Integrators who build welding, casting and machining cells need to move parts and tools of up to half a tonne. They want a floor-standing six-axis arm that takes its commands directly from the machine tool's CNC, so that operators learn one control. A specialist maker will sell it through these integrators. They fit their own tools, hoses and fixtures, and service the arm with their own fitters.

The arm works two or three shifts among coolant, spatter and dust, at 5 to 45 °C. A fitter must be able to change any motor in the hall without opening a joint. With the drives dead, a trained person must be able to free a trapped tool or colleague, one axis at a time. The column's travel must accept mechanical stops that shorten it, as ISO 10218-1 expects.

This is a premium machine: stiffness and uptime sell it, but needless cost still loses orders. The maker has a general machine shop with gear cutting, grinding, plate cutting and welding. Foundries, forges, heat treaters, coaters, plastics and rubber moulders, electronics assemblers and drive suppliers are within reach.

| Need | Target or limit |
|---|---|
| Payload at the tool flange | 500 kg |
| Reach, column axis to wrist centre | 2,703 mm |
| Speed, each axis alone | column, shoulder, elbow 85°/s; forearm roll, wrist bend 90°/s; tool 120°/s |
| Holding torque | roll and bend 2,550 Nm; tool 1,569 Nm |
| Travel | column 320° in all; bend ±110°; roll and tool five turns each way |
| Repeatability | 0.2 mm |
| Mass without tool | at most 2,700 kg |
| Foot on the floor | at most 1,150 x 850 mm |
| Protection | IP65 |
| Supply | 400 V three-phase; drives in the buyer's cabinet |
| Tool flange | ISO 9409-1-200-6-M12 |
| Volume | 300 a year |

---

**What half a tonne asks of the joints**

The wrist torque places the load's centre 2,550 / (500 x 9.81) = 0.52 m from the wrist centre. With a 1,210 mm forearm held level, the payload alone loads the elbow axis with 4,905 N x 1.73 m = 8,490 Nm. Forearm and wrist add to this and a counterweight gives some back; I estimate about 9,000 Nm.

With a 1,050 mm lower arm leaning 75° forward, the payload alone has a moment of 4,905 N x 2.74 m = 13,400 Nm about the shoulder, before any link's own weight. The layout decides how much of it one drive must carry.

The reach follows from the links: 460 + 1,050 sin 75° + √(1,210² + 250²) = 2,710 mm.

**Keeping the elbow drive off the elbow**

A motor and reducer at the elbow would be simplest, but they weigh 52 + 66 kg. At full lean that adds 118 x 9.81 x 1.01 = 1,170 Nm to the shoulder, whose drive would also have to carry the elbow's 9,000 Nm. I put both drives on the shoulder axis, facing each other. The left one turns the lower arm. The right one turns a 410 mm crank, and a rear rod tilts the forearm. The rod keeps the forearm's angle while the lower arm swings, so the left drive carries the outer weights only at the elbow's lever of 1.01 m. I estimate 12,800 Nm for it at full lean. The right drive carries the forearm's moment. Both estimates need weighed parts to confirm them.

The price is range: crank and arm must stay between 25° and 155° apart. Near either end, the rod carries 9,700 / (0.41 x sin 25°) = 56 kN at rated torque, and 101 kN at the 17,500 Nm peak. Fatigue of rod, eyes and pins under that has still to be worked out.

**Springs for the shoulder, iron for the elbow**

The chosen reducer, ratio 204, is rated for 9,700 Nm at 5 rpm, so 12,800 Nm is too much. A counterweight half a metre behind the shoulder would need over 900 kg to take off 4,500 Nm, and the mass limit forbids it.

Two spring balancers do it instead, each pulling from the elbow on a pin 190 mm above the shoulder. At full lean they give 2 x 61 N/mm x 197 mm x 0.189 m = 4,500 Nm, which leaves 8,300 Nm. Each holds two nested springs of opposite hand. The elbow gets a grey iron counterweight bolted to the rear rod, cored so that no wall passes 60 mm.

The 60 Nm motors give 60 x 204 = 12,240 Nm before friction, enough to hold either axis.

**A column with an open middle**

A large reducer on the column's axis would take its input gear where ten cables must rise. I use a crossed roller slewing ring with 105 outside teeth and put the drive beside it: a 28 Nm motor, a bevel pair, a reducer of 41 and a 20-tooth pinion. The whole ratio is 210, or 5,900 Nm before friction, rated at 4,800. The reducer slides 0.5 mm each way, and a screw sets the mesh before it is clamped.

The end stop is a shuttle that slides 40 mm each way on a rod, so the column turns ±180°. Threads between the stop ring's teeth take the buyer's own stops.

**Five turns at the wrist without twisting a cable**

Motors in the wrist would be short and direct, but their cables would have to survive five turns each way. I stand all three motors behind the elbow. One turns the whole forearm. The others drive a tube and a shaft inside it, which end in bevel gears at the wrist.

| Axis | Motor x ratio, before friction | Reducer's rating at the joint | Needed |
|---|---|---|---|
| Roll | 16 x 186 = 2,980 Nm | 1,600 x 72/43 = 2,680 Nm | 2,550 |
| Bend | 20 x 196 = 3,920 Nm | 2,600 Nm | 2,550 |
| Tool | 16 x 149.1 = 2,390 Nm | 1,600 Nm | 1,569 |

The roll drive also carries the hand's own weight, an estimated 100 Nm, so it may lose only 11% to friction. The forearm is a 150 mm tube with a 14 mm wall. With about 9.2 kNm at its root, the bending stress is some 49 MPa. It turns on two preloaded taper roller bearings.

**Cast links, ground seats**

Welded links would avoid patterns, but turret, arm and elbow are curved hollow boxes with bearing seats on several sides. Each would need many formed plates, then stress relief. At 300 a year patterns are worth having, so the links are sand-cast in ductile iron and milled only at seats, joint faces and bolt places. Heavy bosses need risers or chills. The walls carry no draft yet, which must be added; undercuts need loose pieces. The gear case's plate and the hand's cover are aluminium castings, to save weight far out.

The forearm's shafts and the joint pins are 42CrMo4. The spur gears ahead of the reducers are case-hardened and ground. The three slow gears behind reducers are hobbed last on ground seats and then gas-nitrided, which barely moves a flank.

Motors, reducers, lapped bevel sets, slewing ring, bearings, seals and connectors are bought.

**Cables, brakes and the rear panel**

One power and one encoder connector sit on a gasketed panel at the rear of the base. The wrist motors' six cables climb inside the lower arm and hang in two loops, one in the turret and one behind the elbow, which give slack for both arm axes.

Each motor has a spring-applied brake. Six guarded buttons release them singly from a 24 V service supply, and only while a spring-return key is held.

**Building it and keeping it running**

The base is built first, with its drive brought in from the side and raised into place. Then come slewing ring and turret, arm and crank between the cheeks, and the shoulder reducers from both sides. The upper arm is built aside and hung on two shrunk stubs. Rod, counterweight, balancers and cables follow.

Every motor comes out with its pinion. The largest wrist pinion is 108 mm across and passes a 110 mm motor seat. The link must be propped first, because the brake leaves with the motor. Up to 9,000 Nm would swing it onto the fitter if a makeshift prop slipped, so struts that bolt the link fast must be added before release. Their seats on the links, the poses in which they fit and their section for that load have still to be worked out, and the model doesn't have them. The slewing ring's inner bolts can be reached only from under the base, so changing that ring means lifting the robot.

**Check against the brief**

- Payload: met for holding by both arm drives, on estimated weights, with 7% in hand at the elbow; the slewing ring's tilting moment is to be confirmed with its supplier. 8,300 and about 9,000 Nm stand against 9,700 Nm, but that rating is for 5 rpm. At 15 rpm it is 7,000 Nm, so reducer life depends on a mean speed well below 85°/s and must be worked out for three shifts; more counterweight would relieve the elbow, but load the shoulder. This is the main weak spot.
- Reach: met, 2,710 mm against 2,703, with the crank 153° from the arm.
- Speed at 3,000 rpm: met for each axis alone, at 85.6, 88, 88, 97, 92 and 120.7°/s. Its supplier must allow the column's reducer 75 rpm, or the ratios must change. With roll and bend also at full speed in the worst sense, the tool axis falls to about 119°/s. Lifting the worst load at 85°/s takes 8,300 x 1.48 = 12.3 kW at the shoulder and 9,000 x 1.48 = 13.3 kW at the elbow, each from a 9 kW motor, so only short moves can do it.
- Holding torque: met by the reducers at bend and tool, with only 2% in hand. The hand's own weight adds an estimated 100 Nm at the bend axis. The sum, 2,550 + 100 = 2,650 Nm, is 2% over the reducer's 2,600 Nm, but that is a rating for wear: the reducer stands 6,500 Nm at peak, and the motor gives 3,920 Nm before friction. So the full load is held, and the bend reducer's life is to be confirmed with its supplier. Roll isn't shown: 2,650 Nm leaves its reducer 1% and friction 11%. The hand is to be weighed and roll friction tested; too little motor torque calls for the 20 Nm motor, an overloaded reducer for a larger one.
- Travel: met, at 360° in all, ±125° and 7.5 turns. Shortening stops have their threads; their strength is open.
- Repeatability: to be tested. There are no encoders on the outputs, so it rests on preload and set meshes. The column mesh's drawn play of 0.048 mm is 0.41 mm at the wrist; it must be set below 0.023 mm.
- Mass: 2,400 kg by estimate, to be weighed.
- Foot: met, 1,010 x 739 mm against 1,150 x 850.
- IP65: to be tested.
- Heat, coolant and spatter: not shown. Motor torque at 45 °C and the cables' jackets are to be confirmed, and the EPDM grommets must become NBR, against oil.
- Supply: met, with 400 V motors.
- CNC control: open; the CNC's maker must confirm these encoders and the coupled axes.
- Tool flange: bolt circle, threads and recess follow the standard; the 230 mm outside diameter is to be checked against it.
- Motor change: missed. Every motor comes out without opening a joint, but until the struts are worked out nothing holds its link safely meanwhile. The change is then to be tried on the first arm.
- Brake release: provided for, to be tried on the first arm. A released link can drop under 9,000 Nm, so slinging points must be added.
- Volume: the processes suit 300 a year; capacity is to be confirmed.
- Cost: not costed.

The column stop can't yet take a crash at speed: the payload alone brings ½ x 500 x (3.2 x 1.49)² = 5,700 J, or 470 kN over 12 mm of rubber. It needs longer buffers and stronger ears; its rod and rubber rings must still be changed afterwards. One more trade-off is mine. The balancers stay under preload and may be opened only in a press. Off its pins, each still pushes its ends apart with 61 N/mm x 35 mm = 2,100 N. Screws of 40 mm would leave their threads after 28 mm, with some 430 N still behind them. Those of head and foot are therefore 60 mm long and reach 48 mm into the tube, so 13 mm of thread still hold when the springs are slack. The yoke must come off before these screws, or it meets the foot after 3 mm and keeps the springs squeezed.

design.py (build123d, millimetres) builds the pieces and their assembly, and ends with product, the parts list, where each made piece names the folder of its shop programs. Part 1 of 5:

FILE: design.py
"""Its controller stands in a cabinet of its own."""

import math
from collections import defaultdict, namedtuple
from functools import cache

from build123d import *


# ---------------------------------------------------------------- axes and pose
SHOULDER_OUT, SHOULDER_UP = 460, 1140
ARM_LENGTH, CRANK_LENGTH = 1050, 410
ELBOW_OFFSET, FOREARM_LENGTH, HAND_LENGTH = 250, 1210, 282
ARM_LEAN, FOREARM_DIP, WRIST_ROLL, WRIST_BEND = -13, -20, 20, 45

# ---------------------------------------------------------------- shop standards
PITCH = {3: 0.5, 4: 0.7, 5: 0.8, 6: 1, 8: 1.25, 10: 1.5, 12: 1.75, 16: 2, 20: 2.5}
CLEARANCE = {3: 3.4, 4: 4.5, 5: 5.5, 6: 6.6, 8: 9, 10: 11, 12: 13.5, 16: 17.5, 20: 22}
COUNTERBORE = {6: 11, 8: 15, 10: 18, 12: 20, 16: 26, 20: 33}
HEAD = {3: (5.5, 2.5), 4: (7, 3), 5: (8.5, 4), 6: (10, 5), 8: (13, 6), 10: (16, 8), 12: (18, 10), 16: (24, 14), 20: (30, 17)}  # ISO 4762: head, key
PLUG_THREAD, PLUG_PITCH = 20, 1.5
SLIP, TIGHT, PRESS, LEAD_IN = 0.04, 0.04, 0.08, 0.8  # off a spigot, onto a keyed shaft, onto a shaft that its fit alone holds, chamfer of a bore or shaft end
WIDE_SLIP = 0.2  # in the register of a lid, a cap or a flange that centres no gear
CLOSE_SLIP = 0.05  # in the register of a reducer or a motor, H7 on g6
SHIM = 1  # a pack of DIN 988 rings, chosen at assembly to preload a pair of taper roller bearings or to set a bevel gear's mounting distance
DOWEL, DOWEL_LENGTH, DOWEL_IN = 12, 40, 22  # ISO 8734 pins key each gear or flange to the carrier or spindle that it is screwed to
DOWEL_GRIP = 0.03  # the hole that keeps a dowel is reamed so much under its size
# The carriers of axes 1 and 4 come with their pin holes undersize, and are reamed through the ground holes of their pinions once these are screwed on
DOWEL_ROOM = 0.2  # in the tool flange's blind holes, which can't be reamed with their carrier: its pilot centres it and its screws drive it
MAIN_GAUGE, WRIST_GAUGE = 12, 8  # a gauge pin slides into two reamed holes across each joint when its axis stands at zero
# Screws are of grade 12.9 and go in with threadlocker, which also seals their threads; joint faces round oil and grease get flange sealant.

Holes = namedtuple("Holes", "at d depth pitch sink_d sink through reamed flat", defaults=(0, 0, 0, False, False, False))
Seat = namedtuple("Seat", "at steps open")  # steps: (diameter, depth) from the face down; open: the cored opening under the last floor
Key = namedtuple("Key", "width height in_shaft")
Bearing = namedtuple("Bearing", "name bore outside width grams")
Seal = namedtuple("Seal", "shaft outside width")
Circlip = namedtuple("Circlip", "bore thick groove width rim lug")  # DIN 472
Gears = namedtuple("Gears", "module pinion wheel")
Spline = namedtuple("Spline", "module teeth length")  # involute, centred on its flanks
Stub = namedtuple("Stub", "reducer d key key_length shoulder end screw washer")  # of an input shaft, for a bevel wheel
Plug = namedtuple("Plug", "thread pitch d length")
Motor = namedtuple("Motor", "name side length flange spigot circle screw shaft reach key end_screw plug kg")
Reducer = namedtuple("Reducer", "name carrier spigot flange body flange_from flange_to length discs_from discs_to gears_from gears_to bore cranks sun pins circle screws screw rows out_screw kg")


def on_x(x, y=0, z=0, way=1):
    return Plane((x, y, z), (0, 1, 0), (way, 0, 0)).location


def on_y(y, x=0, z=0, way=1):
    return Plane((x, y, z), (1, 0, 0), (0, way, 0)).location


def on_z(z, x=0, y=0, way=1):
    return Plane((x, y, z), (1, 0, 0), (0, 0, way)).location


def lift(z, turn=0):
    return Pos(0, 0, z) * Rot(0, 0, turn)


def flip(z=0):
    return on_z(z, way=-1)


def polar(r, angle, centre=(0, 0)):
    return centre[0] + r * math.cos(math.radians(angle)), centre[1] + r * math.sin(math.radians(angle))


def bolt_circle(d, count, first=0):
    return [polar(d / 2, first + 360 * k / count) for k in range(count)]


def corners(x, y):
    return [(x, y), (-x, y), (-x, -y), (x, -y)]


def spots(face, points):
    return [face * Pos(*p) for p in points]


def tapped(at, size, depth, through=False, pitch=0):
    return Holes(at, size, depth, pitch or PITCH[size], through=through)


def clear(at, size, depth, sink=0):
    return Holes(at, CLEARANCE[size], depth, 0, COUNTERBORE[size] if sink else 0, sink, True)


def reamed(at, d, depth, through=False):
    return Holes(at, d, depth, through=through, reamed=True)


def spot_faced(at, d, depth):
    return Holes(at, d, depth, flat=True)


def port(at, depth):
    """An oil port for a DIN 908 plug, spot-faced 4 deep."""
    return Holes([at], PLUG_THREAD, depth, PLUG_PITCH, 30, 4, True)


def grease_port(at, depth):
    """For a DIN 906 plug."""
    return tapped([at], 10, depth, True, 1)


def register(spigot):
    """The seat for the spigot of a bought unit."""
    return spigot - SLIP + CLOSE_SLIP


def dowel_holes(face, points, depth):
    """Through a hardened gear, and ground to size."""
    return Holes(spots(face, points), DOWEL, depth, through=True)


def housed(bearing):
    """The bore that takes its outer ring, N7."""
    return bearing.outside - 0.02


def journal(bearing):
    """The shaft that takes its inner ring, k5."""
    return bearing.bore + 0.012


def pitch_radius(gears, teeth):
    return gears.module * teeth / 2


def centres(gears):
    return pitch_radius(gears, gears.pinion + gears.wheel)


def meshed(gears, toward, wheel_turn=0):
    """How far the pinion, which lies at the angle toward from its wheel, is turned to stand in mesh."""
    return toward + 180 + 180 / gears.pinion + (toward - wheel_turn) * gears.wheel / gears.pinion


# ---------------------------------------------------------------- bought units, inside
SERVO = "AC servo motor {} kW 3000 rpm 400 V, {} Nm at standstill, {} Nm peak, with shaft seal, 24 V brake, thermal protector and absolute encoder"
SMALL_PLUG, LARGE_PLUG = Plug(23, 1, 27, 42), Plug(40, 1.5, 46, 66)
MAIN_MOTOR = Motor(SERVO.format(9, 60, 170), 192, 405, 18, 180, 215, 12, 38, 80, Key(10, 8, 5), 12, LARGE_PLUG, 52)
WRIST_MOTOR = Motor(SERVO.format(3.5, 16, 45), 126, 230, 12, 110, 130, 8, 24, 50, Key(8, 7, 4), 8, SMALL_PLUG, 12)
SLEW_MOTOR, BEND_MOTOR = MAIN_MOTOR._replace(name=SERVO.format(6, 28, 80), length=300, kg=31), WRIST_MOTOR._replace(name=SERVO.format(4, 20, 55), length=275, kg=15)
SOCKET_GAP, SOCKET_RISE, SOCKET_BACK, SHAFT_SHOULDER = 13, 3.5, 78, 4
LARGE = Reducer("cycloidal reducer 395, ratio 204, 7000 Nm at 15 rpm, 9700 at 5 rpm, 17500 peak, with main bearings and seals", 290, 330, 395, 270, 70, 100.5, 106, 34, 76, 14, 28, 62, 63, 14, 58, 365, 32, 12, ((112, (-14, 0, 14)), (82, (-11, 11))), 16, 66)
MEDIUM = Reducer("cycloidal reducer 290, ratio 41, 2600 Nm, 6500 peak, with main bearings and seals", 214, 230, 290, 240, 14, 38, 70, 22, 52, 72, 84, 40, 52, 20, 25, 268, 16, 10, ((84, (-15, 0, 15)), (61, (-11, 11))), 12, 23)
SMALL = Reducer("cycloidal reducer 230, ratio 111, 1600 Nm, 4000 peak, with main bearings and seals", 170, 184, 230, 190, 32, 50, 66, 22, 50, 68, 78, 32, 42, 12, 44, 212, 16, 8, ((50, (-28, 0, 28)),), 12, 13)
CRANK_ANGLES = (60, 180, 300)

DRIVE_BEARING = Bearing("ball bearing 6012", 60, 95, 18, 410)
CRANK_BEARING = Bearing("ball bearing 61840-2RS", 200, 250, 24, 2700)
ROD_BEARING = Bearing("taper roller bearing 32008", 40, 68, 19, 270)
ELBOW_BEARING = Bearing("taper roller bearing 30214", 70, 125, 26.25, 1250)
SPINDLE_BEARING = Bearing("taper roller bearing 32022", 110, 170, 38, 3050)
EYE_BEARING = Bearing("needle roller bearing NA6906UU", 30, 47, 31, 195)
TUBE_BEARING = Bearing("ball bearing 61909-2RS C3", 45, 68, 12, 140)
SHAFT_BEARING = Bearing("ball bearing 6204", 20, 47, 14, 110)
PINION_BEARING = Bearing("angular contact ball bearing 7010-2RS", 50, 80, 16, 260)
NEEDLE_BEARING = Bearing("needle roller bearing HK2220-2RS", 22, 28, 20, 26)
TAIL_BEARING = Bearing("ball bearing 61904-2RS C3", 20, 37, 9, 38)
HAND_BEARING = Bearing("ball bearing 61917-2RS", 85, 120, 18, 550)
CROSS_BEARING = Bearing("double row ball bearing 3205", 25, 52, 20.6, 180)
SPINDLE_SEAL, FORK_SEAL, CAP_SEAL, WHEEL_SEAL, TUBE_SEAL = Seal(135, 170, 12), Seal(90, 125, 12), Seal(70, 90, 10), Seal(45, 62, 8), Seal(22, 32, 7)
SHAFT_CLIP, TAIL_CLIP = Circlip(47, 1.75, 49.5, 1.85, 4.4, 6.4), Circlip(37, 1.5, 39, 1.6, 3.6, 5.5)
BEVEL_SHIM, PINION_SHIM, TAIL_SHIM, STUB_SHIM = (25, 35), (50, 62), (20, 28), (16, 22)
TUBE_KEY, SHAFT_KEY, CROSS_KEY, STUB_KEY = Key(10, 6, 3.5), Key(6, 6, 3.5), Key(8, 7, 4), Key(5, 5, 3)
THRUST, INNER_THRUST, OUTER_THRUST, STUB_THRUST = 1.5, (38, 62), (32, 54), (26, 44)  # ISO 6525 thrust washers on both sides of each balancer's eyes
EYE_PLAY = 0.5  # to each of them

# ---------------------------------------------------------------- gearing
SLEW_GEARS, ROLL_GEARS, BEND_GEARS, TURN_GEARS, HAND_GEARS = Gears(6, 20, 105), Gears(4, 43, 72), Gears(3, 34, 72), Gears(2.5, 36, 36), Gears(2.5, 42, 54)
BACKLASH = 0.025  # of the module, off each gear ahead of a reducer
SET_BACKLASH = 0.004  # off each gear behind a reducer, whose mesh is set at assembly at its tightest place
# Those three gears are never quenched: tempered bar of 32 HRC, hobbed last on its ground seats, then gas-nitrided 0.4 deep at 520 C, which moves no flank
TUBE_SPLINE, SHAFT_SPLINE, SPLINE_PLAY, HOB_ROOM = Spline(1, 45, 64), Spline(1, 17, 30), 0.04, 14  # the play is in the coupling's gaps; a neck behind each spline lets the hob run out
SLEW_BEVEL, BEND_BEVEL, TURN_BEVEL, HAND_BEVEL = (43, 42), (31, 70), (22, 38), (21, 21)  # pitch radii of pinion and wheel; a shim behind each sets it to the distance for which it was lapped

# ---------------------------------------------------------------- base and axis 1
FOOT, BASE_TOP, BASE_FLANGE, BASE_OPENING = 50, 335, 25, 340
BASE_ROWS = [  # height, then half the outline from the front ridge round to the rear
    (10, [(530, 70), (352, 135), (385, 260), (235, 219), (-272, 348)]),
    (120, [(470, 68), (325, 135), (345, 238), (225, 221), (-235, 339)]),
    (230, [(382, 70), (292, 135), (296, 226), (200, 228), (-172, 323)]),
    (BASE_TOP, [(305, 75), (258, 140), (228, 218), (150, 243), (-100, 304)])]
BASE_ROOM_ROWS = [  # the hollow inside
    (-5, [(503, 48), (322, 118), (305, 205), (230, 196), (-250, 320)]),
    (120, [(438, 47), (298, 120), (288, 202), (222, 198), (-210, 310)]),
    (230, [(350, 50), (268, 124), (258, 200), (196, 205), (-148, 294)]),
    (BASE_TOP - BASE_FLANGE, [(292, 58), (245, 128), (218, 200), (155, 218), (-95, 280)])]
BASE_RADII, BASE_ROOM_RADII = (40, 50, 16, 100, 20), (20, 40, 12, 60, 10)
BOX_REAR, BOX_HALF, BOX_LOW, BOX_WALL = -480, 270, 262, 20
BOX_FRONT, BOX_FLOOR, PARTITION = -330, 12, 16  # a floor and a partition shut the connector box off from the rest of the base
FRONT_FOOT = [(538, 92, 60), (474, 178, 120), (462, 296, 34), (376, 286, 22), (320, 170, 20)]
REAR_FOOT = [(-255, 250, 5), (-255, 356, 25), (-472, 372, 30), (-472, 250, 5)]
FOOT_BLEND = [(BOX_HALF - 4, FOOT - 4, 0), (BOX_HALF + 20, FOOT - 4, 0), (BOX_HALF + 20, FOOT, 0), (BOX_HALF, FOOT, 18), (BOX_HALF, FOOT + 20, 0), (BOX_HALF - 4, FOOT + 20, 0)]
ANCHORS, ANCHOR_PINS = [(420, 255), (-438, 322), (-342, 322)], [(-390, 322)]  # M24 floor bolts and 20 mm pins, each side
ANCHOR_HOLE = 25  # the largest drill
PANEL_Z, PANEL_SIZE, PANEL_OPENING, PANEL_R, OPENING_R, PANEL_SHEET = 135, (480, 200), (430, 150), 10, 15, 4.76
GASKET, PANEL_WASHER = 12, (6.4, 12, 8)  # closed-cell foam, which follows the cast face; washers in its holes let the screws squeeze it by a third
PANEL_SCREWS = [(y, z) for y in (-228, -76, 76, 228) for z in (-88, 88)] + [(-228, 0), (228, 0)]
INLET_Y, INLET_CUTOUT, INLET_SCREWS = 165, (74, 86), corners(32.5, 55)  # Han 32 B bulkhead housing
CONNECTOR_Y, CONNECTOR_CUTOUT, CONNECTOR_SCREWS = 80, (36, 110), corners(16, 65)  # Han 24 B bulkhead housing
ENTRY_Y, ENTRY_SIZE, ENTRY_ASIDE = 65, (140, 120), 70  # the grommet in the partition; the cables swerve to it, which leaves slack to lift the panel
BUTTONS, BUTTON_HOLE = [(-160 + 30 * k, 50) for k in range(6)], 16.2  # brake release buttons
GUARD_AT, GUARD_SIZE, GUARD_SCREWS, KEY_AT = (-85, 50), (204, 36), [(-93, 0), (93, 0)], (-200, 50)  # a guard covers them, and they work only while a key switch is held
BOARD_AT, BOARD_SIZE, BOARD_SCREWS, BOARD_THICK, STANDOFF = (-85, -20), (200, 80), [(x, y) for x in (-94, 0, 94) for y in (-34, 34)], 1.6, 12
BASE_OUTLET, EARTH_AT = (-60, 286, 278), (195, 190)  # in the left wall; y and z on the partition
EARTH_BOSS, EARTH_STACK = (18, 4), (0.7, 1.2, 1.6)  # a boss that is ground flat and left bare, then toothed washer, lug and plain washer, with contact grease and no threadlocker
BUTTON_TERMINALS, BRAKE_TERMINAL, SERVICE_TERMINAL, KEY_TERMINAL = [(-75 + 30 * k, -29) for k in range(6)], (0, 24), (-60, 29), (-78, 29)

DECK, TRAY_TOP, TRAY_D, TRAY_ROOM, TRAY_WEB = 385, 440, 702, 648, (361, 381)
DRIVE_ANGLE, MOTOR_ANGLE = 53, 156
DRIVE_AT = polar(centres(SLEW_GEARS), DRIVE_ANGLE)
DRIVE_FACE, DRIVE_RECESS, PINION_BOSS, PINION_ROOM, PINION_TOP = 372, 304, 248, 144, 441  # the pinion's room under the stop ring
DRIVE_AXIS, DRIVE_MOTOR_AT, DRIVE_BEARING_AT = 180, 265, 165
GAUGE_AT, GAUGE_SEAT = polar(172, -8 - MOTOR_ANGLE), 275
TANK_D, TANK_FROM, TANK_TO = 64, 102, 182  # on the gauge's stem, above the upper main bearing: 215 cm3 for the 120 by which the oil grows when warm
MESH_TRAVEL, MESH_SCREW_AT, MESH_LUG = 0.5, 347, 167  # the reducer slides so far each way in its seat, and a screw pushes it into mesh
UNIT_SCREWS, UNDER_SCREWS, TOP_SCREWS, UNDER_HEADS = slice(0, 2), slice(2, 7), slice(7, 16), 304  # of the reducer's screws, those that the turret covers don't go through the tray from above
SLEW_BORE, SLEW_RACE, SLEW_REGISTER, SLEW_PLAY, SLEW_HEIGHT, SLEW_STEP, SLEW_FACE = 392, 500, 610, 0.3, 60, 6, 50
INNER_BOLTS = [polar(220, DRIVE_ANGLE + a) for a in range(27, 334, 18)]
BOLT_WASHER, BOLT_SPOT = (17, 30, 3), 32  # each bears on a hardened washer, on a bare spot face under the base's flange
OUTER_CIRCLE = 560
OUTER_BOLTS = bolt_circle(OUTER_CIRCLE, 24, 7.5)
TRAY_DOWELS = [polar(220, DRIVE_ANGLE + a) for a in (108, 252)]
RING_D, RING_BORE, RING_PLATE, RING_TOOTH, RING_SKIRT = 834, 646, 16, 16, 12
RING_CIRCLE, RING_SINK = 680, 2  # the heads leave the seal its way in
RING_SCREWS = [polar(RING_CIRCLE / 2, DRIVE_ANGLE + a) for a in range(30, 331, 20)]
RING_DOWELS, RING_SEAL = [polar(RING_CIRCLE / 2, DRIVE_ANGLE + a) for a in (120, 240)], Seal(640, 656, 8)
RING_GAPS, RING_BOSS = (120, 240), 8
RING_TEETH = [a for a in range(15, 360, 15) if abs(a - DRIVE_ANGLE) > 22 and a not in RING_GAPS and 20 < a < 340]
GAP_THREADS = [polar(384, a + 7.5) for a in RING_TEETH if a + 15 in RING_TEETH]  # for stops that shorten the travel
# The end stop of axis 1: from either side, a dog on the turret's back pushes a shuttle along its rod, which meets a buffer one degree past 180
STOP_OUT, STOP_UP, STOP_ROD, ROD_RING = 393, 30, 15.875, (16, 26, 12)
EAR_IN, EAR_OUT, EAR_HALF = 92, 120, 16
SHUTTLE_THICK, SHUTTLE_FOOT, SHUTTLE_FINGER = 25.4, (40, 13), (15, 38)  # half the width, and the height above the rod
SHUTTLE_TRAVEL = EAR_IN - ROD_RING[2] - SHUTTLE_FOOT[0]
DOG_OUTLINE, DOG_HEIGHTS = [(-300, 52), (-378, 18, 20), (-404, 18, 3)], (490, 530)
BLOCK_AT, BLOCK_SIZE, BLOCK_HEIGHT, BLOCK_SCREWS, BLOCK_DOWELS, BLOCK_GAUGE = 438, (58, 100), 160, [(0, -30), (0, 30)], [(0, -56), (0, 56)], 52
SLEEVE_D, SLEEVE_SCREWS, TRAY_DRAIN = 130, bolt_circle(152, 4, 45), (130, 0)  # the drain lets out what runs down the turret

# ---------------------------------------------------------------- turret and shoulder
TURRET_SEAT = DECK + SLEW_STEP + SLEW_HEIGHT
TURRET_ROWS = [  # height, rear, front, half width, rear radius, front radius
    (500, -322, 322, 322, 312, 312), (570, -308, 324, 318, 295, 300), (650, -240, 358, 304, 235, 245), (745, -128, 452, 285, 160, 170),
    (850, 8, 566, 268, 110, 100), (950, 128, 628, 260, 80, 60), (1045, 208, 660, 257, 62, 45), (SHOULDER_UP, 234, 678, 256, 55, 40)]
TURRET_WALL, TURRET_BAND, TURRET_FLOOR, TURRET_LEDGE = 25, 640, 39, 590
CHEEK_R, CHEEK_IN, CHEEK_OUT, BEAM_TOP, BEAM_FRONT = 235, 212, 270, 905, 645
OUTLET, OUTLET_SIZE, OUTLET_Y, HAND_HOLE, LIFT_PADS = (165, 685), (76, 56), 284, (30, 550), (-150, 150)
HARNESS_Y, HARNESS_LUG = 90, (60, 720)  # a lug on the left wall clamps the wrist motors' cables
ZERO_LUG, ARM_GAUGE_AT, CRANK_GAUGE_AT = 372, (110, 190), (-222, -8)  # the last two from the shoulder, with the lower arm upright and the crank level
BRACKET_SCREWS, BRACKET_PLATE = [(-285, -50), (-285, 50)], 25.4
OUTPUT_Y, PILOT = 170, 5
PLATE_Y = OUTPUT_Y + LARGE.flange_to  # clear of the cheek, so that the plate clamps the reducer alone
PLATE_D, PLATE_THICK, PLATE_SINK, PLATE_BOSS, PLATE_TOP, PLATE_ROOM = 406, 18, 13, 300, 55, 256
MOTOR_PAD, PAD_RISE = 212, 4
PLATE_PORTS = [(113, 22), (-30, -112)]  # to fill up to, and to drain
ANCHOR_UP, ANCHOR_PIN, ANCHOR_PLATE = 190, 24, 19.05
CASE_BOLTS = [p for p in bolt_circle(LARGE.circle, LARGE.screws) if abs(p[0]) > 1 or p[1] < 0]
ANCHOR_BOLTS = [p for p in CASE_BOLTS if p[0] < -90 and p[1] > 60]
ANCHOR_SCREWS = [polar(139, a) for a in (65, 90, 115)]
ANCHOR_PULLERS = [(-48, 192), (-112, 112)]  # threads to draw the bracket off its pin
STOP_BUFFER, STOP_BUFFER_SCREWS, STOP_LEANS = (46, 150, 30), (-50, 50), (76, -61)  # axis 2 meets a buffer one degree past each end of its travel
FRONT_SEAT_FROM, SEAT_HALF = 596, 78  # both buffers have a cast seat on the beam
REAR_SEAT = [(-23, 0, 3), (-18, -24, 6), (40, -46), (40, 0)]
BUFFER_GRIP, LIMITER = 6, [(11, 0, 5.6), (15, 5.6, 7)]  # a steel sleeve takes the load of each screw

# ---------------------------------------------------------------- lower arm, crank, rod and counterweight
ARM_ROWS = [  # along the arm, rear, front, right side, left side
    (0, -176, 180, -108, 168), (150, -158, 184, -108, 168), (330, -130, 183, -110, 170), (520, -122, 171, -120, 173),
    (700, -116, 150, -124, 173), (830, -110, 130, -123, 164), (940, -102, 114, -118, 122)]
ARM_WALL, ARM_EDGE, HUB_R, HUB_RIGHT, HEAD_R, HEAD_HALF = 19, 26, 186, -112, 84, 120
HUB_WALL, HUB_WINDOW, ARM_SHELF, HEAD_SLOT = 22, 230, (-50, 790), (-58, 830, 42)  # the cables' way: in under the hub, through a shelf and out behind the head
STRIKER_FACE, STRIKER_Y, STRIKER_Z, STRIKER_MEETS = 198, 65, 125, 110  # the block on the arm's front, and the height at which it first meets the front buffer
HORN_ANGLE, HORN_Y, HORN_R = 51, -30, 215  # the horn under the hub, which meets the rear buffer
HORN_OUTLINE = [(0, -172), (0, -238, 3), (-18, -237, 6), (-48, -170)]
ROD_Y, EYE_R, EYE_HALF, LUG_GAP, LUG_OUT, ROD_RIB = -158, 46, 24, 28, 44, 4
CRANK_R, CRANK_IN = 158, -118
ROD_ROWS = [(30, -44, 34, 22), (75, -66, 36, 24), (150, -98, 16, 42), (240, -128, -8, 44), (440, -168, -8, 44), (700, -112, 2, 44), (830, -84, 18, 42), (975, -54, 38, 24), (1020, -40, 34, 22)]
ROD_PAD = -170
LUG_FOOT, LUG_FOOT_WIDTH, LUG_GROOVE = [(-356, 8, 20), (-200, 58, 10), (-383, 48, 10)], 32, 8  # the foot of the elbow's inner lug, and the radius of the groove at its root
PIN_SEAT, PIN_HEAD, PIN_SCREWS = 50, 76, bolt_circle(63, 3, 90)
ROD_BUFFER, ROD_BUFFER_AT, ROD_BUFFER_SCREWS = (62, 150, 16), 325, (-58, -22)
FLANK_RIB, FLANK_RIB_AT, FLANK_RIB_SIDES = (30, 160), (-106, 400), (-190, -100)  # it carries the buffer that the rod's lower eye meets when the forearm dips too far
WEIGHT_OUTLINE = [(-47, 725, 18), (-235, 722, 150), (-392, 635, 25), (-320, 462, 50), (-170, 412, 80), (-55, 450, 25), (-68, 610, 100)]
WEIGHT_SIDES, WEIGHT_SLOT, WEIGHT_WEB = (-194, 250), 46, 45
WEIGHT_BOLTS = [(y, z) for y in (-22, 22) for z in (480, 630)]

# ---------------------------------------------------------------- balancers
BALANCER_Y, BALANCER_SIZE, BALANCER_EDGE, BALANCER_BORE = 307, (218, 138), 52, 120
BALANCER_FROM, BALANCER_TUBE, BALANCER_LID, BALANCER_FOOT = -70, 560, 20, 19.05
BALANCER_SCREWS = corners(82, 28)
BALANCER_RIB, FOOT_THREADS = (12, 10, 18), (-42, 42)  # along each edge of the tube: height, width, and how far inboard; in the foot's outer edge
YOKE_COLLAR = (128, 60, 40)
YOKE_RELIEF, YOKE_RELIEF_AT, YOKE_RELIEF_FLOOR = PLATE_D + 12, 15, 15  # on its inner side, it passes the motor plate's rim until the front buffer is squeezed home
EYE_BLOCK, YOKE_LENGTH, YOKE_EYE, PISTON_THICK, PISTON_ROD = (96, 90, 55), 204, 16.5, 25, 38
SPRING_LENGTH, SPRING_FREE, OUTER_SPRING, INNER_SPRING = 525, 570, (116, 16, 16), (80, 11, 23)  # outside, wire, coils; the outer is wound right-handed and the inner left-handed
# Both springs are coiled from ground bar, and are shot-peened and pre-set before they are phosphated
SPRING_GUIDE, GUIDE_BORE, GUIDE_LENGTH, BUSH_SPIGOT = 56, 39, 285, 40
JACK_HOLES = [(-54, 0), (54, 0)]  # they take grease for the springs; two M10 screws in them push the piston down, and free the balancer from its pins

# ---------------------------------------------------------------- elbow and forearm, x from the elbow
FORK_IN, FORK_OUT, FORK_R, CAP_D, CAP_THICK, CAP_SCREWS = 123, 175, 95, 170, 12, bolt_circle(148, 8, 22.5)
STUB_FROM, STUB_COLLAR, STUB_ROOM = 20, 136, 50  # the stubs are shrunk in cold
NOSE, CASE_FRONT, CASE_REAR, CASE_WALL, PLATE_REAR = 112, -168, -365, 18, -395
AXIS_AT = (0, ELBOW_OFFSET)
ROLL_ANGLE, BEND_ANGLE, TURN_ANGLE = 148, 224, -9  # where the three motors lie round the forearm's axis
ROLL_AT, BEND_AT, TURN_AT = (polar(centres(g), a, AXIS_AT) for g, a in ((ROLL_GEARS, ROLL_ANGLE), (BEND_GEARS, BEND_ANGLE), (TURN_GEARS, TURN_ANGLE)))
CASE_R, LOBE_R, POCKET_R = 170, 135, 92
CABLE_LUG = 44  # under the case plate; it clamps the wrist motors' cables
CASE_SCREWS = ([polar(CASE_R - 9, a, AXIS_AT) for a in range(-90, 91, 30)] + [polar(LOBE_R - 9, a, ROLL_AT) for a in range(50, 211, 40)]
               + [polar(POCKET_R - 9, a, BEND_AT) for a in (190, 235, 280)])
PLUG_BOSS, FILL_AT, DRAIN_AT, NOSE_BOSS = (46, 6), (-305, ROLL_AT[1]), (-250, 110), (62, 165)
LID_D, LID_BORE, LID_SCREWS = 164, 130, bolt_circle(148, 12, 15)
FRONT_CUP, REAR_CUP, SPINDLE_END, SPINDLE_FACE, SPINDLE_BORE = 58, -112, -200, 138, 63.5  # the spindle of axis 4
ROLL_FACE, ROLL_WIDTH, WHEEL_REAR = -245, 52, -240
WHEEL_SCREWS, WHEEL_DOWELS = [p for a in (-25, 0, 25) for p in bolt_circle(88, 4, a)], bolt_circle(88, 4, 45)
ROLL_PORT_AT = 79  # above and below the motor, to fill and to drain the reducer of axis 4
ANVIL_BORE, END_CAP = 38, (40, 7)  # an anvil reaches through the case plate to the shaft bearing's inner ring while the turn shaft is pressed in; a sealing cap then shuts the bore
ECCENTRIC = 0.3  # turning the case plate's two dowels moves the roll pinion so far each way, and sets its mesh
BEND_PLANE, TURN_PLANE, GEAR_WIDTH = -328, -362, 20
TUBE_REAR, TUBE_FRONT, TUBE_STOCK, TUBE_BORE, SHAFT_REAR, SHAFT_FRONT = -330, 868, 47.625, 31.75, -385, 860  # the shafts in the forearm
TUBE_KEY_AT, TUBE_KEY_LENGTH, SHAFT_KEY_AT, SHAFT_KEY_LENGTH, STEADIES = -310, 25, -353, 22, (200, 775)
RUN_OUT = 12.7  # the ball mill that roughs their journals, since they are too long for the lathe
ROLL_GAUGE_AT, GAUGE_PAD, CAP_PORT_AT = 119, 108, (52, 0)
FOREARM_D, FOREARM_WALL, FOREARM_GRIP, FLANGE_D, FLANGE_BOLTS, FOREARM_PILOT = 150, 14, 17, 210, bolt_circle(180, 12, 15), 124

# ---------------------------------------------------------------- wrist and hand, x from axis 5
NECK_FACE, NECK_D, WRIST_R, WRIST_LEFT, BEND_FACE = -300, 124, 84, 70, -138
CARTRIDGE_D, CARTRIDGE_BODY, CARTRIDGE_FRONT, CARTRIDGE_SCREWS, NUT_AT, NUT_WIDTH = 96, 90, -84, bolt_circle(110, 4, 45), -250, 13
CARTRIDGE_LAND = 54  # it reaches past the plug over the nut
TAIL_RACE, TAIL_END, TAIL_SPACER, TUBE_SLEEVE, SHAFT_SLEEVE = 298, 340, (20.1, 26, 5), (60, 398), (28, 374)  # the bevel pinions' tails, and diameter and end of their couplings
TUBE_PILOT, TUBE_TEETH, SHAFT_TEETH = 288, 314, 326  # where the tube coupling's press seat ends, short of the tail bearing, and where each coupling's teeth begin
NECK_PAD, NECK_BUFFER_AT, NECK_BUFFER_SCREW, NECK_COLLAR = 76, -226, -6, (130, -168)
NECK_FLATS = 120  # across two flats, which keep the neck clear of the hand while it squeezes a buffer
TURN_FACE, CROSS_AT = 250, centres(HAND_GEARS)
HAND_BACK, HAND_ROOM, HAND_PORT_AT = 151, 168, 70  # grease goes into the reducer of axis 6 by one port in the back wall, and air and old grease leave by the other
CHEEK_FROM, CHEEK_FLOOR, CHEEK_RIM, COVER_OUT = 73, 106, 138, 164
CROSS_SEAT, CROSS_ROOM, KEEPER_SEAT, HAND_GEAR_FROM, HAND_GEAR_TO = 40, 48, 92, 109, 127  # the gears under the side cover
TRUNNION_D, TRUNNION_FLANGE, TRUNNION_SCREWS, KEEPER_D, KEEPER_SCREWS = 96, 130, bolt_circle(114, 6), 78, bolt_circle(65, 3, 180)
COVER_OUTLINE = [(196, 76, 60), (-87, 90, 62), (-87, -90, 62), (196, -76, 60)]
COVER_TONGUE, CHEEK_THREADS = (212, 46, 8), [(-20, 87), (80, 82)]
COVER_SCREWS = [(x, s * z) for x, z in ((-58, 60), (20, 78), (100, 70), (170, 46)) for s in (1, -1)]
SIDE_OUT, SIDE_R, SIDE_END, SIDE_SCREWS = -166, 116, 18, [(178, z) for z in (-48, -24, 0, 24, 48)]
SIDE_CROWN, SIDE_SLOPE = 100, 165  # the round face, and where the cone round it ends
SIDE_DOWELS, SIDE_DOWEL = [(178, 70), (178, -70)], 16  # they carry the torque of axis 5 into the hand
TOOL_D, TOOL_CIRCLE, TOOL_RECESS, TOOL_SKIRT = 230, 200, 125, 20  # ISO 9409-1-200-6-M12
BEND_GAUGE_AT, TURN_GAUGE_AT = (MEDIUM.circle / 2, 0), polar(SMALL.circle / 2, 135)  # each through a pin hole in the reducer's flange

# ---------------------------------------------------------------- where the links stand
SHOULDER = Pos(SHOULDER_OUT, 0, SHOULDER_UP)
ARM = SHOULDER * Rot(0, ARM_LEAN, 0)
CRANK = SHOULDER * Rot(0, FOREARM_DIP, 0)
ELBOW = Pos((ARM * Pos(0, 0, ARM_LENGTH)).position) * Rot(0, FOREARM_DIP, 0)
ROD = Pos((CRANK * Pos(-CRANK_LENGTH, ROD_Y, 0)).position) * Rot(0, ARM_LEAN, 0)
STRIKERS = [on_x(STRIKER_FACE, STRIKER_Y, STRIKER_MEETS), Rot(0, HORN_ANGLE, 0) * on_x(0, HORN_Y, -HORN_R)]
SHOULDER_STOPS = [SHOULDER * Rot(0, lean, 0) * at * flip(STOP_BUFFER[2]) * lift(0, 90) for lean, at in zip(STOP_LEANS, STRIKERS)]
FLANK_SEAT = on_x(FLANK_RIB_AT[0], ROD_Y, FLANK_RIB_AT[1], -1)
WRIST = ELBOW * Pos(FOREARM_LENGTH, 0, ELBOW_OFFSET) * Rot(WRIST_ROLL, 0, 0)
HAND = WRIST * Rot(0, WRIST_BEND, 0)
DRIVE = Pos(*DRIVE_AT) * Rot(0, 0, MOTOR_ANGLE)
MESH = Pos(*DRIVE_AT) * Rot(0, 0, DRIVE_ANGLE)
STRETCH = ELBOW.position - (SHOULDER * Pos(0, 0, ANCHOR_UP)).position
BALANCER = Pos(ELBOW.position) * Rot(0, math.degrees(math.atan2(STRETCH.X, STRETCH.Z)), 0)
SPRING_SEAT = BALANCER_FROM - BALANCER_TUBE
PISTON_ROD_LENGTH = round(STRETCH.length - YOKE_LENGTH + SPRING_SEAT + SPRING_LENGTH, 1)


# ---------------------------------------------------------------- sketches
def outline(points):
    """A face through corners (x, y) or (x, y, radius)."""
    ends = []
    for before, corner, after in zip(points[-1:] + points[:-1], points, points[1:] + points[:1]):
        at, r = Vector(*corner[:2]), corner[2] if len(corner) > 2 else 0
        back, on = (Vector(*before[:2]) - at).normalized(), (Vector(*after[:2]) - at).normalized()
        half = math.acos(max(-1, min(1, back.dot(on)))) / 2
        ends.append((at + back * (r / math.tan(half)), at + (back + on).normalized() * (r / math.sin(half) - r), at + on * (r / math.tan(half))) if r else (at, None, at))
    edges = []
    for (start, middle, end), following in zip(ends, ends[1:] + ends[:1]):
        edges += [Edge.make_three_point_arc(start, middle, end)] if middle is not None else []
        edges += [Edge.make_line(end, following[0])] if (end - following[0]).length > 1e-6 else []
    return Face(Wire(edges))


def wrap(*circles):
    """A face round circles (x, y, radius), taken anticlockwise; a negative radius is a hollow curve."""
    normals = [math.degrees(math.atan2(b[1] - a[1], b[0] - a[0]) - math.acos((a[2] - b[2]) / math.dist(a[:2], b[:2]))) for a, b in zip(circles, circles[1:] + circles[:1])]
    edges = []
    for c, following, start, end in zip(circles, circles[1:] + circles[:1], normals[-1:] + normals[:-1], normals):
        sweep = (end - start) % 360 if c[2] > 0 else -((start - end) % 360)
        edges.append(Edge.make_three_point_arc(*(polar(c[2], start + sweep * t, c) for t in (0, 0.5, 1))))
        edges.append(Edge.make_line(polar(c[2], end, c), polar(following[2], end, following)))
    return Face(Wire(edges))


def oblong(x0, x1, y0, y1, r=0):
    return outline([(x1, y1, r), (x0, y1, r), (x0, y0, r), (x1, y0, r)])


def centred(size, r=0, at=(0, 0)):
    return oblong(at[0] - size[0] / 2, at[0] + size[0] / 2, at[1] - size[1] / 2, at[1] + size[1] / 2, r)


def disc(d, at=(0, 0)):
    return Face(Wire.make_circle(d / 2, Plane((*at, 0))))


def hexagon(flats):
    return outline(bolt_circle(flats / math.cos(math.radians(30)), 6))


def sector(inner, outer, start, end):
    rims = [Edge.make_three_point_arc(*(polar(r, a) for a in (start, (start + end) / 2, end))) for r in (inner, outer)]
    return Face(Wire([*rims, *(Edge.make_line(polar(inner, a), polar(outer, a)) for a in (start, end))]))


def both_sides(half):
    return half + [(x, -y, *r) for x, y, *r in half[::-1]]


def teeth_outline(module, teeth, backlash=BACKLASH):
    """Involute teeth of 20 degrees, the first on the x axis."""
    pitch = module * teeth / 2
    base, root, low = pitch * math.cos(math.radians(20)), pitch - 1.25 * module, pitch - 0.85 * module
    roll = lambda r: math.degrees(math.tan(math.acos(base / r)) - math.acos(base / r))
    half = lambda r: (math.degrees((math.pi / 4 - backlash / 2) * module / pitch) + roll(pitch) - roll(max(r, base))) * max(1, base / r)
    arcs = [(low, pitch + 0.1 * module, pitch + module)] if teeth > 30 else [(low, base - 0.1 * module, base + 0.05 * module), (base + 0.05 * module, pitch - 0.3 * module, pitch), (pitch, pitch + 0.5 * module, pitch + module)]
    foot, share, edges = min(half(low) + math.degrees(0.33 * module / root), 170 / teeth), 0.3 + 2 / teeth, []
    for a in (360 * k / teeth for k in range(teeth)):
        for s in (-1, 1):
            edges += [Edge.make_three_point_arc(*(polar(r, a + s * half(r)) for r in arc)) for arc in arcs]
            edges.append(Edge.make_three_point_arc(polar(low, a + s * half(low)), polar(root + 0.13 * module, a + s * ((1 - share) * half(low) + share * foot)), polar(root, a + s * foot)))
        edges.append(Edge.make_line(*(polar(pitch + module, a + s * half(pitch + module)) for s in (-1, 1))))
        edges.append(Edge.make_line(polar(root, a + foot), polar(root, a + 360 / teeth - foot)))
    return Face(Wire(edges))


def spline_bore(spline):
    """The broached hole for a spline, the first gap on the x axis."""
    pitch = spline.module * spline.teeth / 2
    base, inner, outer = pitch * math.cos(math.radians(20)), minor(spline) / 2, pitch + 1.2 * spline.module
    roll = lambda r: math.degrees(math.tan(math.acos(base / r)) - math.acos(base / r))
    half = lambda r: math.degrees((math.pi / 4 * spline.module + SPLINE_PLAY / 2) / pitch) + roll(pitch) - roll(r)
    step, edges = 360 / spline.teeth, []
    for a in (step * k for k in range(spline.teeth)):
        edges += [Edge.make_three_point_arc(*(polar(r, a + s * half(r)) for r in (inner, pitch + 0.2 * spline.module, outer))) for s in (-1, 1)]
        edges.append(Edge.make_line(*(polar(outer, a + s * half(outer)) for s in (-1, 1))))
        edges.append(Edge.make_line(polar(inner, a + half(inner)), polar(inner, a + step - half(inner))))
    return Face(Wire(edges))


def stepped(outside, bore=(), lead=LEAD_IN):
    """The section of a turned piece as (r, z) corners, from rows (diameter, from, to) along z, its outer corners broken."""
    rim = [(d / 2, z) for d, *ends in outside for z in ends]
    hole = [(d / 2, z) for d, *ends in bore for z in ends] or [(0, rim[0][1]), (0, rim[-1][1])]
    points, section = [Vector(p) for p in dict.fromkeys(rim + hole[::-1])], []
    for before, at, after in zip(points[-1:] + points[:-1], points, points[1:] + points[:1]):
        back, on = before - at, after - at
        broken = at.X > 0 and on.normalized().cross(back.normalized()).Z > 0.99 and min(back.length, on.length) > 2.4 * lead > 0
        section += [at + back.normalized() * lead, at + on.normalized() * lead] if broken else [at]
    return [(round(p.X, 3), round(p.Y, 3)) for p in section]


# ---------------------------------------------------------------- features, used inside BuildPart
ADD, CUT, KEEP = Mode.ADD, Mode.SUBTRACT, Mode.INTERSECT


def revolved(section, at=Pos()):
    return at * Solid.revolve(Plane.XZ * outline(list(section)), 360, Axis.Z)


def turn(section, at=Pos(), mode=ADD):
    revolve(at * (Plane.XZ * outline(list(section))), Axis(at), mode=mode)


def pad(face, start, end, at=Pos(), mode=ADD):
    """Extrudes a sketch along the z axis of at."""
    extrude(at * lift(start) * face, end - start, dir=Plane(at).z_dir, mode=mode)


def across(face, y0, y1, mode=ADD):
    """Extrudes a side view (x, z) from y0 to y1."""
    pad(face, -y0, -y1, on_y(0, way=-1), mode)


def along(face, x0, x1, mode=ADD):
    """Extrudes an end view (y, z) from x0 to x1."""
    pad(face, x0, x1, on_x(0), mode)


def flow(rows, mode=ADD, ruled=False):
    """Lofts through rows (z, sketch)."""
    add(Solid.make_loft([(lift(z) * face).outer_wire() for z, face in rows], ruled), mode=mode)


def drill(groups):
    tools = []
    for h in groups:
        top = [(h.sink_d / 2, 0), (h.sink_d / 2, -h.sink), (h.d / 2, -h.sink)] if h.sink else [(h.d / 2, 0)]
        tool = revolved([(0, 0), *top, (h.d / 2, -h.depth - h.through), (0, -h.depth - h.through)])
        tools += [at * tool for at in h.at]
    if tools:
        add(tools, mode=CUT)


def bore(seats):
    for seat in seats:
        mouth = seat.steps[0][0] / 2
        floors = [LEAD_IN] + [depth for _, depth in seat.steps]
        walls = [(d / 2, -z) for (d, depth), top in zip(seat.steps, floors) for z in (top, depth)]
        turn([(0, 0), (mouth + LEAD_IN, 0), *walls, (0, -floors[-1])], seat.at, CUT)


def keyway(key, shaft, start, end, at=Pos()):
    pad(oblong(0, shaft / 2 + key.height - key.in_shaft + 0.3, -key.width / 2, key.width / 2), start, end, at, CUT)


def key_outline(key, length):
    return wrap((0, -(length - key.width) / 2, key.width / 2), (0, (length - key.width) / 2, key.width / 2))


def keyseat(key, shaft, middle, length):
    pad(key_outline(key, length), 0, shaft, in_keyseat(key, shaft, middle), CUT)


def in_keyseat(key, shaft, middle):
    return on_x(round(shaft) / 2 - key.in_shaft, 0, middle)


def fitted_key(key, shaft, middle, length):
    """The parallel key that a bought shaft comes with."""
    pad(key_outline(key._replace(width=key.width - SLIP), length), shaft / 2 - key.in_shaft, shaft / 2 + key.height - key.in_shaft, on_x(0, 0, middle))


def lathed(section, holes=()):
    with BuildPart() as piece:
        turn(section)
        drill(holes)
    return piece.part


def machined(casting, seats, holes):
    with BuildPart() as piece:
        add(casting)
        bore(seats)
        drill(holes)
    return piece.part


def keyed(section, key, shaft, start, end):
    with BuildPart() as hub:
        turn(section)
        keyway(key, shaft, start, end)
    return hub.part


def cut_from_sheet(face, thickness, windows=(), holes=()):
    with BuildPart() as piece:
        pad(face, 0, thickness)
        for window in windows:
            pad(window, 0, thickness, mode=CUT)
        drill(holes)
    return piece.part


def spur_gear(section, module, teeth, start, end, holes=(), key=None, backlash=BACKLASH):
    """A turned blank with teeth from start to end, and a keyway through its smallest bore."""
    with BuildPart() as gear:
        turn(section)
        pad(disc(module * (teeth + 4)) - teeth_outline(module, teeth, backlash), start, end, mode=CUT)
        if key:
            keyway(key, 2 * min(r for r, _ in section), min(z for _, z in section), max(z for _, z in section))
        drill(holes)
    return gear.part


def tip(gears, teeth):
    return gears.module * (teeth + 2)


def major(spline):
    return tip(spline, spline.teeth)


def minor(spline):
    """The bore of its coupling before it is broached."""
    return spline.module * (spline.teeth - 1)


def splined(spline, start, end):
    pad(disc(major(spline) + 2) - teeth_outline(spline.module, spline.teeth), start, end, mode=CUT)


def motor_screws(motor):
    return bolt_circle(motor.circle, 4, 45)


def case_screws(reducer):
    return bolt_circle(reducer.circle, reducer.screws, 180 / reducer.screws)


def by_posts(r, *angles):
    """Places at each of a carrier's three posts."""
    return [polar(r, post + a) for post in (0, 120, 240) for a in angles]

def carrier_screws(reducer):
    return [polar(r, post + a) for post in (0, 120, 240) for r, angles in reducer.rows for a in angles]


# ================================================================ base
def base_section(points, radii):
    return outline(both_sides([(*p, r) for p, r in zip(points, radii)]))


@cache
def base_room():
    with BuildPart() as room:
        flow([(z, base_section(points, BASE_ROOM_RADII)) for z, points in BASE_ROOM_ROWS])
        top = BASE_TOP - BASE_FLANGE
        across(outline([(BOX_REAR + BOX_WALL, -5), (-60, -5), (-60, top - 1), (BOX_FRONT, top - 1, 40), (BOX_REAR + BOX_WALL, BOX_LOW - 15, 15)]), BOX_WALL - BOX_HALF, BOX_HALF - BOX_WALL)
        pad(disc(BASE_OPENING + 150), 200, top + 0.5)
        pad(disc(DRIVE_RECESS + 2 * BOX_WALL, DRIVE_AT), -10, BASE_TOP, mode=CUT)
        across(outline([(BOX_REAR, -10), (BOX_FRONT + PARTITION, -10), (BOX_FRONT + PARTITION, BASE_TOP), (BOX_FRONT, BASE_TOP), (BOX_FRONT, BOX_FLOOR + PARTITION, 8), (BOX_REAR, BOX_FLOOR + PARTITION)]), -BOX_HALF, BOX_HALF, CUT)
    return room.part


def connector_box():
    with BuildPart() as box:
        across(outline([(BOX_REAR, BOX_FLOOR), (-80, BOX_FLOOR), (-80, BASE_TOP - 4), (-345, BASE_TOP - 4, 60), (BOX_REAR, BOX_LOW, 25)]), -BOX_HALF, BOX_HALF)
        fillet([e for e in box.edges().filter_by_position(Axis.X, BOX_REAR, -81).filter_by_position(Axis.Z, BOX_FLOOR + 1, BASE_TOP) if abs(e.center().Y) > 1], 18)
    return box.part


@cache
def base_casting():
    with BuildPart() as base:
        flow([(z, base_section(points, BASE_RADII)) for z, points in BASE_ROWS])
        pad(outline(both_sides(FRONT_FOOT)), 0, FOOT)
        fillet([e for e in base.edges().filter_by(GeomType.BSPLINE) if abs(e.center().Z - FOOT) < 0.01], 16)
        add(connector_box())
        pad(disc(520), BASE_TOP - 40, BASE_TOP)
        for side in (1, -1):
            pad(outline([(x, side * y, r) for x, y, r in REAR_FOOT]), 0, FOOT)
            along(outline([(side * y, z, r) for y, z, r in FOOT_BLEND]), REAR_FOOT[-1][0] + 12, -250)
            across(outline([(-240, FOOT - 5), (-318, FOOT - 5), (-318, FOOT), (-262, FOOT + 2, 52), (-226, 138), (-215, 138)]), side * 300, side * 330)
        add(base_room(), mode=CUT)
        pad(disc(BASE_OPENING), 250, BASE_TOP, mode=CUT)
        pad(disc(DRIVE_RECESS, DRIVE_AT), 0, BASE_TOP, mode=CUT)
        along(centred(PANEL_OPENING, OPENING_R, (0, PANEL_Z)), BOX_REAR, BOX_REAR + 30, CUT)
        along(centred(ENTRY_SIZE, 10, (ENTRY_Y, PANEL_Z)), BOX_FRONT, BOX_FRONT + PARTITION, CUT)
        along(disc(EARTH_BOSS[0], EARTH_AT), BOX_FRONT - EARTH_BOSS[1], BOX_FRONT)
        across(centred(OUTLET_SIZE, 10, BASE_OUTLET[::2]), 230, 350, CUT)
    return base.part


BOLT_SEATS = [on_z(BASE_TOP - BASE_FLANGE + BOLT_WASHER[2], *p, -1) for p in INNER_BOLTS]
EARTH = on_x(BOX_FRONT - EARTH_BOSS[1], *EARTH_AT, -1) * lift(0, 180)
BASE_HOLES = [
    spot_faced([at * lift(BOLT_WASHER[2]) for at in BOLT_SEATS], BOLT_SPOT, BOLT_WASHER[2]),
    Holes(spots(flip(0), both_sides(ANCHORS)), ANCHOR_HOLE, FOOT, through=True),
    reamed(spots(flip(0), both_sides(ANCHOR_PINS)), 20, FOOT, True),
    clear(spots(on_z(BASE_TOP), INNER_BOLTS), 16, BASE_FLANGE),
    reamed(spots(on_z(BASE_TOP), TRAY_DOWELS), 16, BASE_FLANGE, True),
    tapped(spots(on_x(BOX_REAR, 0, PANEL_Z, -1), PANEL_SCREWS), 6, 17), tapped([EARTH], 6, PARTITION + EARTH_BOSS[1], True)]


def make_base():
    return machined(base_casting(), [], BASE_HOLES)


# The tray is a casting of its own, so that the mill reaches the reducer's seat under it
@cache
def gear_tray_casting():
    with BuildPart() as tray:
        turn([(SLEEVE_D / 2 - 3, TRAY_WEB[0]), (160, TRAY_WEB[0], 8), (172, BASE_TOP), (285, BASE_TOP), (TRAY_D / 2, 358, 6), (TRAY_D / 2, TRAY_TOP), (TRAY_ROOM / 2, TRAY_TOP),
              (TRAY_ROOM / 2, DECK - 2), (SLEW_RACE / 2 + 12, DECK - 2), (SLEW_RACE / 2 + 8, DECK + 4), (185, DECK + 4), (178, TRAY_WEB[1]), (SLEEVE_D / 2 - 3, TRAY_WEB[1])])
        pad(disc(MEDIUM.flange + 4, DRIVE_AT), DRIVE_FACE - MEDIUM.flange_from - 1, DRIVE_FACE)
        pad(disc(PINION_BOSS, DRIVE_AT) - disc(TRAY_ROOM + 2), DRIVE_FACE, TRAY_TOP)
        pad(oblong(130, MESH_LUG, -15, 15, 4), BASE_TOP + 1, DRIVE_FACE, MESH)
        pad(disc(DRIVE_RECESS, DRIVE_AT), 300, DRIVE_FACE - MEDIUM.flange_from, mode=CUT)
        pad(disc(MEDIUM.carrier + 6, DRIVE_AT), 300, DRIVE_FACE + 4, mode=CUT)
        pad(disc(PINION_ROOM, DRIVE_AT), 300, TRAY_TOP, mode=CUT)
    return tray.part


DRIVE_SEAT = DRIVE_FACE - MEDIUM.flange_from
GEAR_TRAY_SEATS = [
    Seat(on_z(DECK + 4), [(SLEW_RACE + 24, 1), (SLEW_RACE, 4)], 360),
    Seat(on_z(TRAY_WEB[1]), [(SLEEVE_D, TRAY_WEB[1] - TRAY_WEB[0])], SLEEVE_D),
    *(Seat(MESH * on_z(DRIVE_SEAT, shift, way=-1), [(register(MEDIUM.spigot), 7)], MEDIUM.carrier + 6) for shift in (-MESH_TRAVEL, MESH_TRAVEL))]
DRIVE_SCREWS = case_screws(MEDIUM)
TRAY_CASE_HOLES = clear(spots(DRIVE * lift(TRAY_TOP), DRIVE_SCREWS[TOP_SCREWS]), 10, TRAY_TOP - DRIVE_SEAT, TRAY_TOP - DRIVE_FACE + 1)
MESH_NIPPLE = MESH * lift(410, -10) * on_x(PINION_BOSS / 2)
GEAR_TRAY_HOLES = [
    clear(spots(on_z(DECK), INNER_BOLTS), 16, DECK - BASE_TOP),
    reamed(spots(flip(BASE_TOP), [(x, -y) for x, y in TRAY_DOWELS]), 16, 22),
    tapped(spots(on_z(TRAY_TOP), RING_SCREWS), 10, 27), reamed(spots(on_z(TRAY_TOP), RING_DOWELS), 10, 17),
    tapped(spots(on_z(TRAY_WEB[1]), SLEEVE_SCREWS), 6, TRAY_WEB[1] - TRAY_WEB[0], True),
    TRAY_CASE_HOLES, tapped([at * flip() for at in spots(DRIVE * lift(DRIVE_SEAT), DRIVE_SCREWS[UNDER_SCREWS])], 10, 21),
    Holes([at * flip() for at in spots(DRIVE * lift(DRIVE_SEAT), DRIVE_SCREWS[UNIT_SCREWS])], 20, 11),
    tapped([MESH * on_x(MESH_LUG, 0, MESH_SCREW_AT)], 10, MESH_LUG - DRIVE_RECESS / 2, True),
    tapped([MESH_NIPPLE], 10, 10, pitch=1), Holes([MESH_NIPPLE], 6, (PINION_BOSS - PINION_ROOM) / 2, through=True),
    Holes([on_z(TRAY_WEB[1], *TRAY_DRAIN)], 12, TRAY_WEB[1] - TRAY_WEB[0], through=True),
    # With the drive lowered, a key reaches each bolt of the slewing ring's outer ring through this hole
    Holes([on_z(DECK - 2, *polar(OUTER_CIRCLE / 2, DRIVE_ANGLE))], 25, DECK - DRIVE_FACE - 6, through=True)]


def make_gear_tray():
    return machined(gear_tray_casting(), GEAR_TRAY_SEATS, GEAR_TRAY_HOLES)


@cache
def stop_ring_casting():
    """Covers the slewing gear; two ears carry the end stop, and the gaps between its teeth take stops that shorten the travel of axis 1."""
    with BuildPart() as ring:
        turn([(RING_BORE / 2, 0), (RING_D / 2 - 20, 0), (RING_D / 2 - 16, -RING_SKIRT), (RING_D / 2, -RING_SKIRT), (RING_D / 2, RING_PLATE), (RING_BORE / 2, RING_PLATE)])
        pad(disc(MEDIUM.flange + 10, DRIVE_AT), -RING_SKIRT, 0, mode=CUT)
        pad(oblong(380, 500, -70, 70), -RING_SKIRT, 0, mode=CUT)
        pad(disc(PINION_BOSS + 6, DRIVE_AT) - disc(RING_BORE + 20), 0, RING_PLATE)
        pad(disc(44, DRIVE_AT), RING_PLATE, RING_PLATE + RING_BOSS)
        pad(outline([(370, -150), (BLOCK_AT + 36, -78, 20), (BLOCK_AT + 36, 78, 20), (370, 150)]), 0, RING_PLATE)
        extrude([lift(RING_PLATE) * sector(368, RING_D / 2 - 1, a - 4.5, a + 4.5) for a in RING_TEETH], RING_TOOTH, dir=(0, 0, 1))
        for side in (1, -1):
            across(outline([(STOP_OUT - EAR_HALF, RING_PLATE), (STOP_OUT + EAR_HALF, RING_PLATE), (STOP_OUT + EAR_HALF, STOP_UP + EAR_HALF, 8), (STOP_OUT - EAR_HALF, STOP_UP + EAR_HALF, 8)]), side * EAR_IN, side * EAR_OUT)
        for a in RING_GAPS:
            pad(sector(TRAY_D / 2 + 5, RING_D / 2 - 8, a - 14, a + 14), -RING_SKIRT, 0)
            pad(sector(TRAY_D / 2 + 13, RING_D / 2 + 1, a - 10, a + 10), 8 - RING_SKIRT, RING_PLATE, mode=CUT)
    return ring.part


STOP_RING_SEATS = [Seat(on_z(RING_PLATE), [(RING_SEAL.outside, RING_SEAL.width)], RING_BORE), Seat(on_z(0, *DRIVE_AT, -1), [(PINION_ROOM, 4)], 0)]
BLEED_PORT = port(on_z(RING_PLATE + RING_BOSS, *DRIVE_AT), RING_PLATE + RING_BOSS - 4)  # over the pinion's bleed plug
STOP_RING_HOLES = [
    clear(spots(on_z(RING_PLATE), RING_SCREWS), 10, RING_PLATE, RING_SINK), clear(spots(on_z(RING_PLATE, BLOCK_AT), BLOCK_SCREWS), 16, RING_PLATE),
    reamed(spots(on_z(RING_PLATE), RING_DOWELS) + spots(on_z(RING_PLATE, BLOCK_AT), BLOCK_DOWELS), 10, RING_PLATE, True), BLEED_PORT,
    tapped(spots(on_z(RING_PLATE), GAP_THREADS), 12, RING_PLATE, True), reamed([on_y(side * EAR_OUT, STOP_OUT, STOP_UP, side) for side in (1, -1)], STOP_ROD + 0.03, EAR_OUT - EAR_IN, True)]


def make_stop_ring():
    return machined(stop_ring_casting(), STOP_RING_SEATS, STOP_RING_HOLES)


SHUTTLE_OUTLINE = [(s * x, z, r) for s in (1, -1) for x, z, r in [(SHUTTLE_FOOT[0], -SHUTTLE_FOOT[1], 2), (*SHUTTLE_FOOT, 2), (SHUTTLE_FINGER[0], SHUTTLE_FOOT[1], 5), (*SHUTTLE_FINGER, 3)][::s]]
SHUTTLE_HOLES = [reamed([on_x(SHUTTLE_FOOT[0], 0, SHUTTLE_THICK / 2)], 16, 2 * SHUTTLE_FOOT[0], True)]


def make_stop_shuttle():
    """Its sole keeps it upright on the stop ring; it is slid aside for the gauge pin."""
    return cut_from_sheet(outline(SHUTTLE_OUTLINE), SHUTTLE_THICK, holes=SHUTTLE_HOLES)


def make_stop_rod():
    return cut_from_sheet(disc(STOP_ROD), 2 * EAR_OUT)


@cache
def zero_block_casting():
    """Guides the gauge pin by which axis 1 is zeroed."""
    x, y = BLOCK_SIZE[0] / 2, BLOCK_SIZE[1] / 2
    with BuildPart() as block:
        along(outline([(y + 22, 0), (y + 22, 18, 4), (y + 2, 30, 24), (y - 4, BLOCK_HEIGHT, 12), (4 - y, BLOCK_HEIGHT, 12), (-y - 2, 30, 24), (-y - 22, 18, 4), (-y - 22, 0)]), -x, x)
    return block.part


ZERO_BLOCK_HOLES = [tapped(spots(flip(0), BLOCK_SCREWS), 16, 36), reamed(spots(flip(0), BLOCK_DOWELS), 10, 17), reamed([on_x(BLOCK_SIZE[0] / 2, 0, BLOCK_GAUGE)], MAIN_GAUGE, BLOCK_SIZE[0], True)]


def make_zero_block():
    return machined(zero_block_casting(), [], ZERO_BLOCK_HOLES)


@cache
def angle_housing_casting():
    top = DRIVE_FACE - MEDIUM.flange_to
    with BuildPart() as housing:
        turn([(0, 98), (78, 98, 15), (84, 250, 10), (132, 268), (132, 290), (MEDIUM.flange / 2, 294), (MEDIUM.flange / 2, top), (0, top)])
        turn([(0, 0), (76, 0), (76, DRIVE_MOTOR_AT - 34, 10), (94, DRIVE_MOTOR_AT - 16), (0, DRIVE_MOTOR_AT - 16)], on_x(0, 0, DRIVE_AXIS))
        along(centred((MAIN_MOTOR.side, MAIN_MOTOR.side), 12, (0, DRIVE_AXIS)), DRIVE_MOTOR_AT - 20, DRIVE_MOTOR_AT)
        pad(wrap((0, 0, 40), (*GAUGE_AT, 22)), GAUGE_SEAT - 42, GAUGE_SEAT)
        turn([(0, 116), (112, 116, 5), (112, 132, 5), (0, 132)])
        turn([(0, 198), (118, 198, 5), (118, 216, 5), (0, 216)])
        for a in (70, 125, 235, 290):
            pad(outline([(70, 122), (104, 122), (110, 208), (124, 276), (70, 276)]), -7, 7, Rot(0, 0, a) * on_y(0, way=-1))
        pad(wrap((0, 0, 11), (*GAUGE_AT, 11)), GAUGE_SEAT - 34, GAUGE_SEAT - 18, mode=CUT)
        turn([(0, 114), (60, 114, 10), (64, 270, 8), (98, 284), (98, top), (0, top)], mode=CUT)
        turn([(0, 0), (56, 0), (56, DRIVE_BEARING_AT - 22), (45, DRIVE_BEARING_AT - 10), (45, DRIVE_BEARING_AT + 22), (63, DRIVE_BEARING_AT + 22), (63, DRIVE_MOTOR_AT), (0, DRIVE_MOTOR_AT)], on_x(0, 0, DRIVE_AXIS), CUT)
    return housing.part
